We sell storage to builders of 1U servers, who now want a flash drive that staff can change from the cold aisle while the server runs.
We need an E1.S solid state drive, 15 mm class, with its own heat sink.

1. Bay, to SFF-TA-1006: 118.75 mm long over everything, 33.75 mm wide, 15 mm high. The guides need a 4 mm strip along each long edge, no higher than 9.5 mm.
2. Card edge, to SFF-TA-1002 size 1C: 2 x 28 contacts at 0.6 mm pitch on a card 1.57 ± 0.13 mm thick. It stands 7.5 mm out of the case, centred 4.4 mm off the drive's centreline, with its lower face 4.5 mm above the underside.
3. The server builder's latch screws to a flat tab at the other end: two M2.5 screws 26.2 mm apart, 3.15 mm from the end. Tab top at 9.5 mm; the space below 7 mm stays free.
4. Swapped in one straight pull, without tools. Plugging takes up to 31 N. The card edge must survive a 50 N knock, and the tab a 100 N hand with the body held.
5. Capacity 7.68 TB. Supply 12 V, power up to 20 W.
6. The bay ducts 1.7 l/s of 35 °C air over the drive from the latch end. Keep the controller below 105 °C and the flash below 85 °C at full power.
7. Our electronics group draws the circuits. Leave it 400 mm² on each board face, for parts 2 mm tall, for power conversion and power-loss storage.
8. Two status lamps show at the latch end, below the tab.
9. The bay's earth spring rubs on the side, 107 to 112 mm from the card edge.
10. Shock: 1,000 g for 0.5 ms, held by the long edges.
11. Mass under 100 g.
12. 200,000 a year. A mid-priced product: the money belongs in the chips, not the case.
13. We have board assembly, machining and test in house, and suppliers for presswork, moulding, casting, extrusion, die-cutting, circuit boards, fasteners and finishing.

**Design reasoning**

Positions run from the tip of the card edge (y), the centreline (x) and the underside (z), in mm.

**What the bay and the socket settle**

1. **Heat is the main load.** 20 W into 1.7 l/s warms the air by 20 / (0.0017 x 1.15 x 1005) = 10 K. The case must pass the heat to that air while keeping the flash, which has the lower limit, under 85 °C.

2. **The forces are small but badly placed.** The socket pushes 31 N on a tongue 4.4 off centre, and the hand pushes on the far end of the case. The board must therefore be located firmly in the case.

**Fitting 7.68 TB on one board**

3. **Flash on both faces.** Eight 1 TB packages, 12 x 18 x 1.3, give 8 TB raw, with the excess as spare. On one face, in two columns, they would be 75.6 long. Only 72 lies between the controller's rear edge and the end of the chip pocket, before any memory or power parts. Four above and four below take 37.2.

4. **Controller beside the socket.** It sits at x -4.6, nearly in line with the tongue, so the fast lanes stay short. The price is that it gets the warmest air, but it also has the higher limit. Three DRAM chips follow it, two above and one below. The board behind the flash stays free for the power circuits.

**Getting 20 W into the air**

5. **Nine fins, 0.85 thick and 5.5 high, at 2.9 pitch.** They span 24.05 of the 25.75 between the guide strips; a tenth would need 26.95. Closer fins would add area, but the 2.05 gap is already 2.7 times as deep as it is wide, and narrower gaps mean slender, weak tongues in the extrusion die. The flanks total 96 cm². At an estimated 68 W/m²K, reckoned from the inlet temperature, they carry 0.65 W/K, so the case runs 31 K above the inlet, near 66 °C. This is still to be tested.

6. **Aluminium, extruded.** Copper fins alone would add 4.1 cm³ x 6.3 g/cm³ = 26 g and take the drive past 100 g. A die-cast cover would save milling, but 1° of draft per side thickens each fin's root by 0.19 and narrows the gap there. Casting alloy also conducts about half as well as 6063.

7. **Soft pads to both halves of the case.** Pads 1.5 thick close to 1.13 on the controller and flash and to 1.23 on the DRAM, a squeeze of 18 to 25%. The controller's 5.5 W crosses a 17 x 17 pad of 6 W/mK with a drop of 5.5 x 0.00113 / (6 x 0.000289) = 3.6 K. The cooler chips get 3 W/mK.

8. **A raised plinth in the base.** From the 1.3 floor to the lower flash is 1.9. Filling that with pad would give 1.7 times the thermal resistance, so the floor rises to z 2.07 under the chips.

**One section that is thin over chips and thick at the latch**

9. **Extrude thick, then mill a pocket.** The tab needs 2.4 of metal: 100 N x 6.25 mm on 33.75 x 2.4 gives 19 MPa at its root. A 1 mm roof throughout would see 111 MPa there and could not hold the 1.6 deep latch counterbores. The chips need height, so a pocket is milled to z 8.5 from y 15 to 107. It leaves a 1 mm roof and 2.43 above the board.

10. **Fins give way to screws.** The front screw bores reach in to x 11.8 and the outer fins out to 12.0, so those two fins start at y 16. The inner seven run to the card end. All nine end at 106.3.

**Holding the tongue true**

11. **Two pins on the cover locate the board.** Screws alone, 2.0 in 2.2 holes in both board and cover, would let the tongue's tip move 0.24 sideways, over half the width of a 0.38 finger. Pins of 1.45 in a 1.5 hole and a 1.5 wide slot cut that to under 0.05 before tolerances. The slot takes up error in the pins' spacing. The offset tongue puts 21 N on the nearer pin. At 1.27 from its root that bends it to 89 MPa, below the 170 MPa yield of 6063-T6.

12. **The board's edges are clamped.** Cover ledges press from above and the base's side walls support from below, along most of the length. Four M2 x 8 screws go through the cover and board into the corner bosses, with 3.8 of thread.

**Keeping the base against its pads**

13. **A cast tray nested in the cover.** A pressed tray would be cheaper, but 1.3 sheet gives the screws only three turns of thread. Die-cast A380 gives bosses, plinth, tongue notch and end walls in one shot, and the volume pays for the die.

14. **Two screws near the middle.** The pads push the base away from the cover. With corner screws only, it spans 97.8. Two lugs on the cover reach through notches in the board at y 45.5, and M2 x 6 screws from below pull the base onto them. The longest span drops to 63.4. Bow under an even load goes with the fourth power of span, so it falls to about a fifth. The lugs also carry heat from the base to the cover.

**Making it**

- Cover: extrude 6063-T6, saw, mill both faces, drill, tap, tumble and anodise. The earth faces are masked: front screw lands, ledges, rear sides and tab underside. Milled inside corners are round.
- Base: die-cast, trim, drill and tap, tumble, conductive conversion coat. Outer faces lean 1° and inner walls 3° for the die.
- Board: twelve-layer glass epoxy, routed and bevelled, with parts reflowed on both faces.
- Pads and label: die-cut from sheet, with round corners.
- Bought: chips and low-head M2 screws with locking patches.

**Putting it together**

1. Lay the cover fins down and stick in the four upper pads.
2. Lower the populated board onto the pins.
3. Stick two pads to the base and lower it in, with the tongue through its notch.
4. Drive the two base screws, turn the drive over and drive the four corner screws crosswise, all to 0.15 N m. That is about 375 N each, or 115 MPa under the head.
5. Test, then stick the label in its recess.

**Check against the brief**

1. Bay: met. 118.75 x 33.75 x 15, with strips 4.45 wide, no higher than 9.5; no screw head stands above the face round it.
2. Card edge: met by the nominal sizes: 7.5 out, 4.4 off centre, lower face at 4.5, 1.57 thick. The 28 fingers a side would span 16.58 of its 18.2 width, but must still be drawn, with the circuits.
3. Latch: met. Holes 26.2 apart, tab underside at 7.1.
4. Swap and forces: straight pull met, without tools once the server builder's latch is on the tab. Pins 89 MPa at 31 N. Tongue root, on the thinnest card of 1.44, 50 x 8.15 / 6.3 = 65 MPa, against about 340 for glass epoxy. The tab is at 19 MPa, and the roof and side walls at the pocket's end at about 24 MPa. Met by calculation, except that the controller's solder joints under the knock are to be tested.
5. Capacity: met, 8 TB raw. Power: the chips take 16.9 W, leaving 3.1 W for the rest; to be tested. The 12 V supply and plugging into a running server depend on the circuits, still to be drawn.
6. Temperatures: to be tested. The estimate puts the upper chips' faces near 70 °C. The lower flash has none yet: its heat path through the base must be worked out against 85 °C before release.
7. Circuit space: met. Over 550 mm² on each face behind the flash, at least 2.43 high.
8. Lamps: met by the case, with two 1.6 windows in the rear wall; the lamps come with the circuits.
9. Earth: met. Bare sides from y 106.5.
10. Shock: to be tested. 80 g at 1,000 g puts 785 N on the edges.
11. Mass: met, about 80 g.
12. Cost: not costed; the milled cover and cast base must be priced first.
13. Suppliers: met; every process is on the list.

**Trade-offs I accept**

- Cooling depends on the bay's ducting; an open draught will not hold 20 W. Above an inlet of about 50 °C, or less if tests show the lower flash much hotter, the firmware must slow the drive.
- The lower chips' 5.4 W reaches the fins mainly through lugs, screws and board edges, so they run warmer than the upper ones. How much is still open; if the flash passes its limit, the base needs a better path to the cover.
- Card thickness varies by 0.13, but the lugs meet the base directly. The base must bend by that difference.
- The base screws have only 3.0 of thread, including their tip chamfer.
- Nothing is sealed; the tongue notch is open.

design.py (build123d, millimetres) builds the pieces and their assembly, and ends with product, the parts list, where each made piece names the folder of its shop programs. Its other words: bodies: what moves as one, the first standing still; joins: how the copies of a body hold; order: each copy with the way it comes from, and how far; show: about six seconds of the product at work; part_of: the larger machine; yearly: how many are made in a year; spec: the ratings, loads, sizes and flows of such a product; tools: tool points with their payload.

FILE: design.py
"""E1.S 15 mm NVMe solid state drive. y runs from the card edge to the latch tab."""
from math import radians, tan

from build123d import *


# Case, to SFF-TA-1006
LENGTH, WIDTH, HEIGHT = 118.75, 33.75, 15
BODY_H = 9.5
FRONT, REAR = 7.5, 112.5
LATCH_X, LATCH_Y, LATCH_BORE_D = 13.1, 115.6, 4.7
LATCH_D, LATCH_BORE_DEPTH = 2.7, 1.6  # for the M2.5 screws of the server's latch

# Cover
ROOF, SIDE_WALL, EDGE_R, CORNER_R = 2.4, 1, 0.4, 0.5
CEILING = BODY_H - ROOF
INSIDE_W = WIDTH - 2 * SIDE_WALL
FINS, FIN_PITCH, FIN_T, FIN_R = 9, 2.9, 0.85, 0.4
FIN_END, OUTER_FIN_START = 106.3, 16
FIN_CUT_X = (FINS - 3) / 2 * FIN_PITCH + FIN_T / 2 + FIN_R + 0.1
LAND_X, LAND_START, LAND_END, LAND_DEPTH = 10.5, 7.4, 14.7, 0.2
SMALL_R = 1.3  # milled corners of the lands and reliefs
PATCH_START = 106.5  # from here back, the sides and the tab's underside are bare for the earth springs of bay and latch
LEDGE_X, LEDGE_START, LEDGE_STOCK = 11.4, 9.4, 0.3  # ledges that clamp the board
POCKET_W, POCKET_START, POCKET_END, POCKET_TOP, POCKET_R = 29, 15, 107, 8.5, 3.5  # room for the chips
PIN_X, PIN_Y, PIN_D, PIN_CHAMFER = 12.5, 14, 1.45, 0.3  # two pins locate the card edge and take the plugging force
PINS = [(-PIN_X, PIN_Y), (PIN_X, PIN_Y)]
LUG_Y, LUG_L = 45.5, 5  # two lugs reach past the board and hold the base's middle against the pads
WAIST_W, WAIST_L = POCKET_W - 2 * POCKET_R, LUG_L + 1
WAIST = LUG_Y - WAIST_L / 2, LUG_Y + WAIST_L / 2
ROOMS = (POCKET_START, WAIST[0]), (WAIST[1], POCKET_END)

# Screws, tightened to 0.15 N m
SCREW_X, SCREW_YS = 13.5, (11.1, 108.9)
SCREWS = [(side * SCREW_X, y) for y in SCREW_YS for side in (-1, 1)]
SCREW_D, HEAD_D, HEAD_BORE_D, HEAD_SEAT, RECESS_D = 2, 3, 3.4, 8.7, 1.45
SCREW_L, SCREW_PITCH, HEAD_H, RECESS_DEPTH, CLEAR_D = 8, 0.4, 0.6, 0.5, 2.2
BASE_SCREW_X, BASE_SCREW_L, BASE_SEAT = 13.3, 6, 1.5  # from below, into the lugs
BASE_SCREWS = [(-BASE_SCREW_X, LUG_Y), (BASE_SCREW_X, LUG_Y)]
TAP_END = BASE_SEAT + BASE_SCREW_L + 1.5 * SCREW_PITCH
CORE_D, CORE_END = SCREW_D - SCREW_PITCH, TAP_END + 1.5 * SCREW_PITCH

# Board; card edge to SFF-TA-1002 size 1C, 2 x 28 fingers
BOARD_Z, BOARD_T = 4.5, 1.57
BOARD_TOP = BOARD_Z + BOARD_T
BOARD_W, BOARD_START, BOARD_END, BOARD_R = 31.3, 8.95, 111.05, 0.5
PIN_HOLE_D, PIN_SLOT_L, LUG_PLAY = 1.5, 1.9, 0.25
TONGUE_X, TONGUE_W = -4.4, 18.2
FINGERS, FINGER_PITCH, FINGER_W, FINGER_END = 28, 0.6, 0.38, 3.1
BEVEL_DEPTH, BEVEL_ANGLE = 0.8, 20

# Chips and their thermal pads
CONTROLLER, CONTROLLER_AT = (18, 18, 1.3), (-4.6, 26)
FLASH, FLASH_Y, FLASH_GAP = (12, 18, 1.3), 68.5, 1.2
FLASH_AT = [(i * (FLASH[0] + FLASH_GAP) / 2, FLASH_Y + j * (FLASH[1] + FLASH_GAP) / 2) for j in (-1, 1) for i in (-1, 1)]
DRAM, DRAM_X, DRAM_Y = (7.5, 11, 1.2), 6.4, 42.7  # two on top, one between them underneath
DRAM_AT = [(-DRAM_X, DRAM_Y), (DRAM_X, DRAM_Y)]
# free sizes; the case squeezes them by 18 to 25%
CONTROLLER_PAD, FLASH_PAD, DRAM_PAD, PAD_R = (17, 17, 1.5), (24, 36, 1.5), (7, 10, 1.5), 1
CONTROLLER_WATTS, FLASH_WATTS, DRAM_WATTS = 5.5, 1.2, 0.6

# Base
BASE_PLAY, HEADROOM = 0.2, 0.3
BASE_W, BASE_H = INSIDE_W - 2 * BASE_PLAY, CEILING - HEADROOM
NOTCH_W, NOTCH_Z = 19.6, 3.5
FLOOR, BASE_WALL, BOSS_R, BASE_R, FLOOR_R = 1.3, 1.35, 2, 0.8, 0.5
MID_BOSS_X, HEAD_SLOT_W = 10.6, 3.6
DRAFT_OUT, DRAFT_IN = 1, 3  # the walls lean for the die
END_WALL = BASE_WALL - (BOARD_Z - FLOOR) * tan(radians(DRAFT_IN))
PLINTH_TOP = BOARD_Z - (POCKET_TOP - BOARD_TOP)  # the same room under the board as over it
LAMP_XS, LAMP_Z, LAMP_D = (-4, 4), 4.2, 1.6  # windows in line with the two status lamps
LABEL, LABEL_R, LABEL_RECESS = (21, 76, 0.1), 2, 0.2
MIDDLE = (FRONT + REAR) / 2

UP = (Align.CENTER, Align.CENTER, Align.MIN)
DOWN = (Align.CENTER, Align.CENTER, Align.MAX)


def span(x0, x1, y0, y1, radius=0):
    """Adds a rectangle between two corners to the open sketch."""
    with Locations(((x0 + x1) / 2, (y0 + y1) / 2)):
        if radius:
            RectangleRounded(abs(x1 - x0), abs(y1 - y0), radius)
        else:
            Rectangle(abs(x1 - x0), abs(y1 - y0))


def cover_section():
    """Corners (x, z, radius) of the extruded section: a channel with two ledges and the fins."""
    ledge = BOARD_Z - LEDGE_STOCK
    half = [(LEDGE_X, CEILING, EDGE_R), (LEDGE_X, ledge, EDGE_R), (INSIDE_W / 2, ledge, 0),
            (INSIDE_W / 2, 0, EDGE_R), (WIDTH / 2, 0, EDGE_R), (WIDTH / 2, BODY_H, EDGE_R)]
    fins = [(((FINS - 1) / 2 - k) * FIN_PITCH + side * FIN_T / 2, z, FIN_R)
            for k in range(FINS) for side, z in ((1, BODY_H), (1, HEIGHT), (-1, HEIGHT), (-1, BODY_H))]
    return half + fins + [(-x, z, r) for x, z, r in reversed(half)]


def cover_profile():
    corners = cover_section()
    with BuildSketch() as profile:
        Polygon(*[(x, z) for x, z, _ in corners], align=None)
        for x, z, radius in corners:
            if radius:
                fillet(profile.vertices().sort_by_distance((x, z, 0))[0], radius)
    return profile.sketch


def make_cover():
    with BuildPart() as cover:
        with BuildSketch(Plane.XZ.offset(-FRONT)):
            add(cover_profile())
        extrude(amount=LENGTH - FRONT, dir=(0, 1, 0))
        with BuildSketch():
            span(-WIDTH / 2, WIDTH / 2, FRONT, LENGTH, CORNER_R)
        extrude(amount=HEIGHT, mode=Mode.INTERSECT)
        # the fins stop short of the screws
        with BuildSketch(Plane.XY.offset(BODY_H)):
            span(-WIDTH, WIDTH, FIN_END, LENGTH)
            for side in (-1, 1):
                span(side * FIN_CUT_X, side * WIDTH, 0, OUTER_FIN_START, SMALL_R)
        extrude(amount=HEIGHT, mode=Mode.SUBTRACT)
        # earth lands round the front screws
        with BuildSketch(Plane.XY.offset(BODY_H)):
            for side in (-1, 1):
                span(side * LAND_X, side * WIDTH, LAND_START, LAND_END, SMALL_R)
        extrude(amount=-LAND_DEPTH, mode=Mode.SUBTRACT)
        # underside of the latch tab, and room for the base's front wall
        with BuildSketch():
            span(-WIDTH, WIDTH, REAR, LENGTH)
            span(-INSIDE_W / 2, INSIDE_W / 2, 0, LEDGE_START, SMALL_R)
        extrude(amount=CEILING, mode=Mode.SUBTRACT)
        with BuildSketch():
            span(-WAIST_W / 2, WAIST_W / 2, *WAIST)
            for room in ROOMS:
                span(-POCKET_W / 2, POCKET_W / 2, *room, POCKET_R)
        extrude(amount=POCKET_TOP, mode=Mode.SUBTRACT)
        # the ledges are faced, and cut down to the board round the lugs and pins
        with BuildSketch():
            span(-INSIDE_W / 2, INSIDE_W / 2, 0, LENGTH)
        extrude(amount=BOARD_Z, mode=Mode.SUBTRACT)
        with BuildSketch():
            for stretch in ((0, LUG_Y - LUG_L / 2), (LUG_Y + LUG_L / 2, LENGTH)):
                span(-INSIDE_W / 2, INSIDE_W / 2, *stretch, SMALL_R)
        extrude(amount=BOARD_TOP, mode=Mode.SUBTRACT)
        with Locations([(x, y, BOARD_Z) for x, y in PINS]):
            Cylinder(PIN_D / 2, BOARD_T, align=UP)
        chamfer(cover.edges(Select.LAST).group_by(Axis.Z)[0], PIN_CHAMFER)
        with Locations(*BASE_SCREWS):
            Cylinder(SCREW_D / 2, TAP_END, align=UP, mode=Mode.SUBTRACT)
            Cylinder(CORE_D / 2, CORE_END, align=UP, mode=Mode.SUBTRACT)
        with Locations(Plane.XY.offset(BODY_H)):
            with Locations(*SCREWS):
                CounterBoreHole(CLEAR_D / 2, HEAD_BORE_D / 2, BODY_H - HEAD_SEAT)
            with Locations((-LATCH_X, LATCH_Y), (LATCH_X, LATCH_Y)):
                CounterBoreHole(LATCH_D / 2, LATCH_BORE_D / 2, LATCH_BORE_DEPTH)
    return cover.part


def head_slots():
    """Room for the heads of the base screws, open to the sides."""
    with BuildPart() as slots:
        with BuildSketch():
            with Locations((-BASE_W / 2, LUG_Y), (BASE_W / 2, LUG_Y)):
                SlotCenterToCenter(BASE_W - 2 * BASE_SCREW_X, HEAD_SLOT_W)
        extrude(amount=BASE_SEAT, taper=DRAFT_IN)
    return slots.part


def base_casting():
    """The base as it leaves the die."""
    with BuildPart() as base:
        with BuildSketch():
            span(-BASE_W / 2, BASE_W / 2, FRONT, REAR, CORNER_R)
        extrude(amount=BASE_H, taper=DRAFT_OUT)
        # the tray, with a boss in each corner and one under each lug
        with BuildSketch(Plane.XY.offset(FLOOR)) as tray:
            span(-BASE_W / 2 + BASE_WALL, BASE_W / 2 - BASE_WALL, SCREW_YS[0] + BOSS_R, SCREW_YS[1] - BOSS_R)
            span(-SCREW_X + BOSS_R, SCREW_X - BOSS_R, FRONT + BASE_WALL, REAR - BASE_WALL)
            with Locations((-BASE_W / 2, LUG_Y), (BASE_W / 2, LUG_Y)):
                Rectangle(BASE_W - 2 * MID_BOSS_X, WAIST_L, mode=Mode.SUBTRACT)
            fillet(tray.vertices(), BASE_R)
        extrude(amount=BASE_H, taper=-DRAFT_IN, mode=Mode.SUBTRACT)
        fillet(base.edges().filter_by_position(Axis.Z, FLOOR - 0.01, FLOOR + 0.01), FLOOR_R)
        # the board lies on the side walls and bosses, between the end walls
        with BuildSketch(Plane.XY.offset(BOARD_Z)):
            span(-WIDTH, WIDTH, FRONT + END_WALL, REAR - END_WALL)
        extrude(amount=BASE_H, taper=-DRAFT_IN, mode=Mode.SUBTRACT)
        # the tongue's notch runs on through the tray's corner, so the base stays clear of the 12 V copper
        with BuildSketch(Plane.XY.offset(NOTCH_Z)):
            span(TONGUE_X - NOTCH_W / 2, TONGUE_X + NOTCH_W / 2, 0, FRONT + END_WALL)
            span(-SCREW_X + BOSS_R, TONGUE_X + NOTCH_W / 2, 0, FRONT + BASE_WALL + BASE_R)
        extrude(amount=BASE_H, taper=-DRAFT_OUT, mode=Mode.SUBTRACT)
        # the rear wall steps down under the cover's ledges
        with BuildSketch(Plane.XY.offset(BOARD_TOP - HEADROOM)):
            for side in (-1, 1):
                span(side * (LEDGE_X - 2 * BASE_PLAY), side * WIDTH, BOARD_END, LENGTH)
        extrude(amount=BASE_H, taper=-DRAFT_IN, mode=Mode.SUBTRACT)
        # plinth for the lower pads
        with BuildSketch(Plane.XY.offset(FLOOR)) as plinth:
            with Locations((0, FLASH_Y)):
                Rectangle(FLASH_PAD[0] + 1, FLASH_PAD[1] + 1)
            span(-DRAM_PAD[0] / 2 - 0.5, DRAM_PAD[0] / 2 + 0.5, DRAM_Y - DRAM_PAD[1] / 2 - 0.5, FLASH_Y)
            fillet(plinth.vertices(), PAD_R + 0.5)
        extrude(amount=PLINTH_TOP - FLOOR, taper=3 * DRAFT_IN)
        with BuildSketch():
            with Locations((0, MIDDLE)):
                RectangleRounded(LABEL[0] + 1, LABEL[1] + 1, LABEL_R + 0.5)
        extrude(amount=LABEL_RECESS, taper=3 * DRAFT_IN, mode=Mode.SUBTRACT)
        add(head_slots(), mode=Mode.SUBTRACT)
    return base.part


def make_base():
    with BuildPart() as base:
        add(base_casting())
        with Locations(*SCREWS):
            Hole(SCREW_D / 2)
        with Locations(*BASE_SCREWS):
            Hole(CLEAR_D / 2)
        with BuildSketch(Plane.XZ.offset(-REAR)):
            with Locations([(x, LAMP_Z) for x in LAMP_XS]):
                Circle(LAMP_D / 2)
        extrude(amount=2 * BASE_WALL, mode=Mode.SUBTRACT)
    return base.part


def board_outline():
    with BuildSketch() as outline:
        span(-BOARD_W / 2, BOARD_W / 2, BOARD_START, BOARD_END)
        span(TONGUE_X - TONGUE_W / 2, TONGUE_X + TONGUE_W / 2, 0, BOARD_START)
        with Locations((-BOARD_W / 2, LUG_Y), (BOARD_W / 2, LUG_Y)):
            Rectangle(BOARD_W - 2 * (LEDGE_X - LUG_PLAY), WAIST_L, mode=Mode.SUBTRACT)
        fillet(outline.vertices().filter_by(lambda v: v.Y > 0), BOARD_R)
    return outline.sketch


def make_board():
    with BuildPart() as board:
        with BuildSketch():
            add(board_outline())
            with Locations(*SCREWS):
                Circle(CLEAR_D / 2, mode=Mode.SUBTRACT)
            with Locations(PINS[0]):
                Circle(PIN_HOLE_D / 2, mode=Mode.SUBTRACT)
            with Locations(PINS[1]):
                SlotOverall(PIN_SLOT_L, PIN_HOLE_D, mode=Mode.SUBTRACT)
        extrude(amount=BOARD_T)
        drop = BEVEL_DEPTH * tan(radians(BEVEL_ANGLE))
        with BuildSketch(Plane.YZ):
            Polygon((0, 0), (BEVEL_DEPTH, 0), (0, drop), align=None)
            Polygon((0, BOARD_T), (0, BOARD_T - drop), (BEVEL_DEPTH, BOARD_T), align=None)
        extrude(amount=WIDTH, both=True, mode=Mode.SUBTRACT)
    return board.part


def make_controller():
    """Moulded flip-chip ball grid package."""
    with BuildPart() as chip:
        Box(*CONTROLLER, align=UP)
    return chip.part


def make_flash():
    with BuildPart() as chip:
        Box(*FLASH, align=UP)
    return chip.part


def make_dram():
    with BuildPart() as chip:
        Box(*DRAM, align=UP)
    return chip.part


def sheet_piece(size, radius):
    with BuildPart() as piece:
        with BuildSketch():
            RectangleRounded(size[0], size[1], radius)
        extrude(amount=size[2])
    return piece.part


def make_controller_pad():
    return sheet_piece(CONTROLLER_PAD, PAD_R)


def make_flash_pad():
    return sheet_piece(FLASH_PAD, PAD_R)


def make_dram_pad():
    return sheet_piece(DRAM_PAD, PAD_R)


def make_label():
    return sheet_piece(LABEL, LABEL_R)


def make_screw(length=SCREW_L):
    """Precision M2 with the low head of JCIS 10-70 type 1 and a T5 six-lobe recess; the origin lies under the head."""
    with BuildPart() as screw:
        Cylinder(HEAD_D / 2, HEAD_H, align=UP)
        Cylinder(SCREW_D / 2, length, align=DOWN)
        rims = screw.edges().filter_by(GeomType.CIRCLE).sort_by(Axis.Z)
        chamfer([rims[0], rims[-1]], SCREW_PITCH / 2)
        with BuildSketch(Plane.XY.offset(HEAD_H)):
            Circle(RECESS_D / 2)
            with PolarLocations(RECESS_D / 2 + 0.1, 6):
                Circle(RECESS_D / 5, mode=Mode.SUBTRACT)
        extrude(amount=-RECESS_DEPTH, mode=Mode.SUBTRACT)
    return screw.part


if __name__ == "__main__":
    flash, flash_pad, dram, dram_pad = make_flash(), make_flash_pad(), make_dram(), make_dram_pad()
    screw, base_screw = make_screw(), make_screw(BASE_SCREW_L)
    assembly = Compound(children=[
        Location() * make_cover(),  # Heat sink cover-1
        Location() * make_base(),  # Base-1
        Location((0, 0, BOARD_Z)) * make_board(),  # Circuit board-1
        Location((*CONTROLLER_AT, BOARD_TOP)) * make_controller(),  # Controller-1
        *[Location((x, y, BOARD_TOP)) * flash for x, y in FLASH_AT],  # Flash package
        *[Location((x, y, BOARD_Z), (0, 180, 0)) * flash for x, y in FLASH_AT],  # Flash package
        *[Location((x, y, BOARD_TOP)) * dram for x, y in DRAM_AT],  # DRAM package
        Location((0, DRAM_Y, BOARD_Z), (0, 180, 0)) * dram,  # DRAM package-3
        Location((*CONTROLLER_AT, POCKET_TOP - CONTROLLER_PAD[2])) * make_controller_pad(),  # Controller thermal pad-1
        Location((0, FLASH_Y, POCKET_TOP - FLASH_PAD[2])) * flash_pad,  # Flash thermal pad-1
        Location((0, FLASH_Y, PLINTH_TOP)) * flash_pad,  # Flash thermal pad-2
        *[Location((x, y, POCKET_TOP - DRAM_PAD[2])) * dram_pad for x, y in DRAM_AT],  # DRAM thermal pad
        Location((0, DRAM_Y, PLINTH_TOP)) * dram_pad,  # DRAM thermal pad-3
        Location((0, MIDDLE, LABEL_RECESS - LABEL[2])) * make_label(),  # Label-1
        *[Location((x, y, HEAD_SEAT)) * screw for x, y in SCREWS],  # Screw
        *[Location((x, y, BASE_SEAT), (0, 180, 0)) * base_screw for x, y in BASE_SCREWS],  # Base screw
    ])

COVER, BASE, BOARD = "Heat sink cover-1", "Base-1", "Circuit board-1"
UPPER_CHIPS = ["Controller-1", "DRAM package-1", "DRAM package-2"] + [f"Flash package-{k + 1}" for k in range(len(FLASH_AT))]
LOWER_CHIPS = ["DRAM package-3"] + [f"Flash package-{k + 1 + len(FLASH_AT)}" for k in range(len(FLASH_AT))]
UPPER_PADS = ["Controller thermal pad-1", "Flash thermal pad-1", "DRAM thermal pad-1", "DRAM thermal pad-2"]
LOWER_PADS = ["Flash thermal pad-2", "DRAM thermal pad-3"]


def bought_screw(length):
    return {"bought": f"low-head six-lobe screw M2 x {length}, T5, with locking patch", "material": "steel", "finish": "blackened steel", "grams": 0.2,
            "threads": [{"male": True, "d": SCREW_D, "pitch": SCREW_PITCH, "from": [0, 0, 0], "to": [0, 0, -length]}]}


product = {
    "name": "E1.S 15 mm NVMe solid state drive, 7.68 TB",
    "yearly": 200000,
    "part_of": "server",
    "pieces": {
        "Heat sink cover": {"folder": "cover", "material": "aluminium 6063-T6", "finish": "anodised aluminium",
                            "threads": [{"male": False, "d": SCREW_D, "pitch": SCREW_PITCH, "from": [x, y, BOARD_Z], "to": [x, y, TAP_END]} for x, y in BASE_SCREWS]},
        "Base": {"folder": "base", "material": "aluminium A380", "finish": "aluminium",
                 "threads": [{"male": False, "d": SCREW_D, "pitch": SCREW_PITCH, "from": [x, y, BOARD_Z], "to": [x, y, 0]} for x, y in SCREWS]},
        "Circuit board": {"folder": "board", "material": "FR4", "finish": "green"},
        "Controller": {"bought": f"NVMe PCIe 4.0 x4 controller chip, BGA-484 18 x 18, {CONTROLLER_WATTS} W", "finish": "black plastic", "grams": 1},
        "Flash package": {"bought": f"NAND flash chip 1 TB, BGA-132 12 x 18, {FLASH_WATTS} W", "finish": "black plastic", "grams": 0.7},
        "DRAM package": {"bought": f"DDR4 memory chip 32 Gb, BGA-78 7.5 x 11, {DRAM_WATTS} W", "finish": "black plastic", "grams": 0.2},
        # all pads are ceramic-filled gap filler of Shore 00 30, far softer than plain silicone
        "Controller thermal pad": {"folder": "controller_pad", "material": "silicone", "finish": "#7f9fc4 rubber"},
        "Flash thermal pad": {"folder": "flash_pad", "material": "silicone", "finish": "#7f9fc4 rubber"},
        "DRAM thermal pad": {"folder": "dram_pad", "material": "silicone", "finish": "#7f9fc4 rubber"},
        "Label": {"folder": "label", "material": "PET", "finish": "white plastic"},
        "Screw": bought_screw(SCREW_L),
        "Base screw": bought_screw(BASE_SCREW_L),
    },
    "bodies": {"drive": [BASE]},
    "joins": [*[[chip, BOARD, "solder"] for chip in UPPER_CHIPS + LOWER_CHIPS],
              # no glue is applied: the pads cling by their own tack and the label is self-adhesive
              *[[pad, COVER, "glue"] for pad in UPPER_PADS],
              *[[pad, BASE, "glue"] for pad in LOWER_PADS], ["Label-1", BASE, "glue"]],
    "order": [
        {"put": [COVER]},
        {"put": UPPER_PADS, "from": [0, 0, -1], "travel": 12},
        # the large chips are placed and reflowed with the small parts of their face
        {"group": "board", "steps": [{"put": [BOARD]},
                                     {"put": LOWER_CHIPS, "from": [0, 0, -1], "travel": 5},
                                     {"put": UPPER_CHIPS, "from": [0, 0, 1], "travel": 5}]},
        {"put": ["@board"], "from": [0, 0, -1], "travel": 12},
        {"group": "base", "steps": [{"put": [BASE]}, {"put": LOWER_PADS, "from": [0, 0, 1], "travel": 10}]},
        {"put": ["@base"], "from": [0, 0, -1], "travel": 12},
        {"put": [f"Base screw-{k + 1}" for k in range(len(BASE_SCREWS))], "from": [0, 0, -1], "travel": 12},
        {"put": [f"Screw-{k + 1}" for k in range(len(SCREWS))], "from": [0, 0, 1], "travel": 16},
        {"put": ["Label-1"], "from": [0, 0, -1], "travel": 5},
    ],
    "show": [{"light": True, "seconds": 2}, {"light": False, "seconds": 1}, {"light": True, "seconds": 3}],

    "spec": {
        "size": [LENGTH, WIDTH, HEIGHT], "grams": 80, "volts": 12, "watts": 20,
        "mates": [[COVER, "E1.S"], [COVER, f"holes {2 * LATCH_X}"], [BOARD, "SFF-TA-1002 1C card edge"]],
        # in service the grip and the release are a latch that the server's builder screws to the tab
        "swap": {"pull": [0, 1, 0], "grip": COVER, "tools": False},
        # the host gives 1.7 l/s (3.6 CFM) at about 165 Pa: m_s is its speed ahead of bays at 16.5 pitch,
        # which duct it between the fins at 8.5 m/s; the case then runs near 65 C
        "air": {"in": [0, 1, 0], "watts": 20, "rise": 10, "inlet": 35, "m_s": 3},
        "loads": [{"on": BOARD, "newtons": 31, "way": [0, 1, 0], "at": [TONGUE_X, 0, BOARD_Z + BOARD_T / 2]},  # the socket's contacts
                  {"on": BOARD, "newtons": 50, "way": [0, 0, 1], "at": [TONGUE_X, BEVEL_DEPTH, BOARD_Z]},  # a knock on the tongue
                  {"on": COVER, "newtons": 100, "way": [0, 0, -1], "at": [0, LENGTH, BODY_H]}],  # a hand on the latch
    },
}
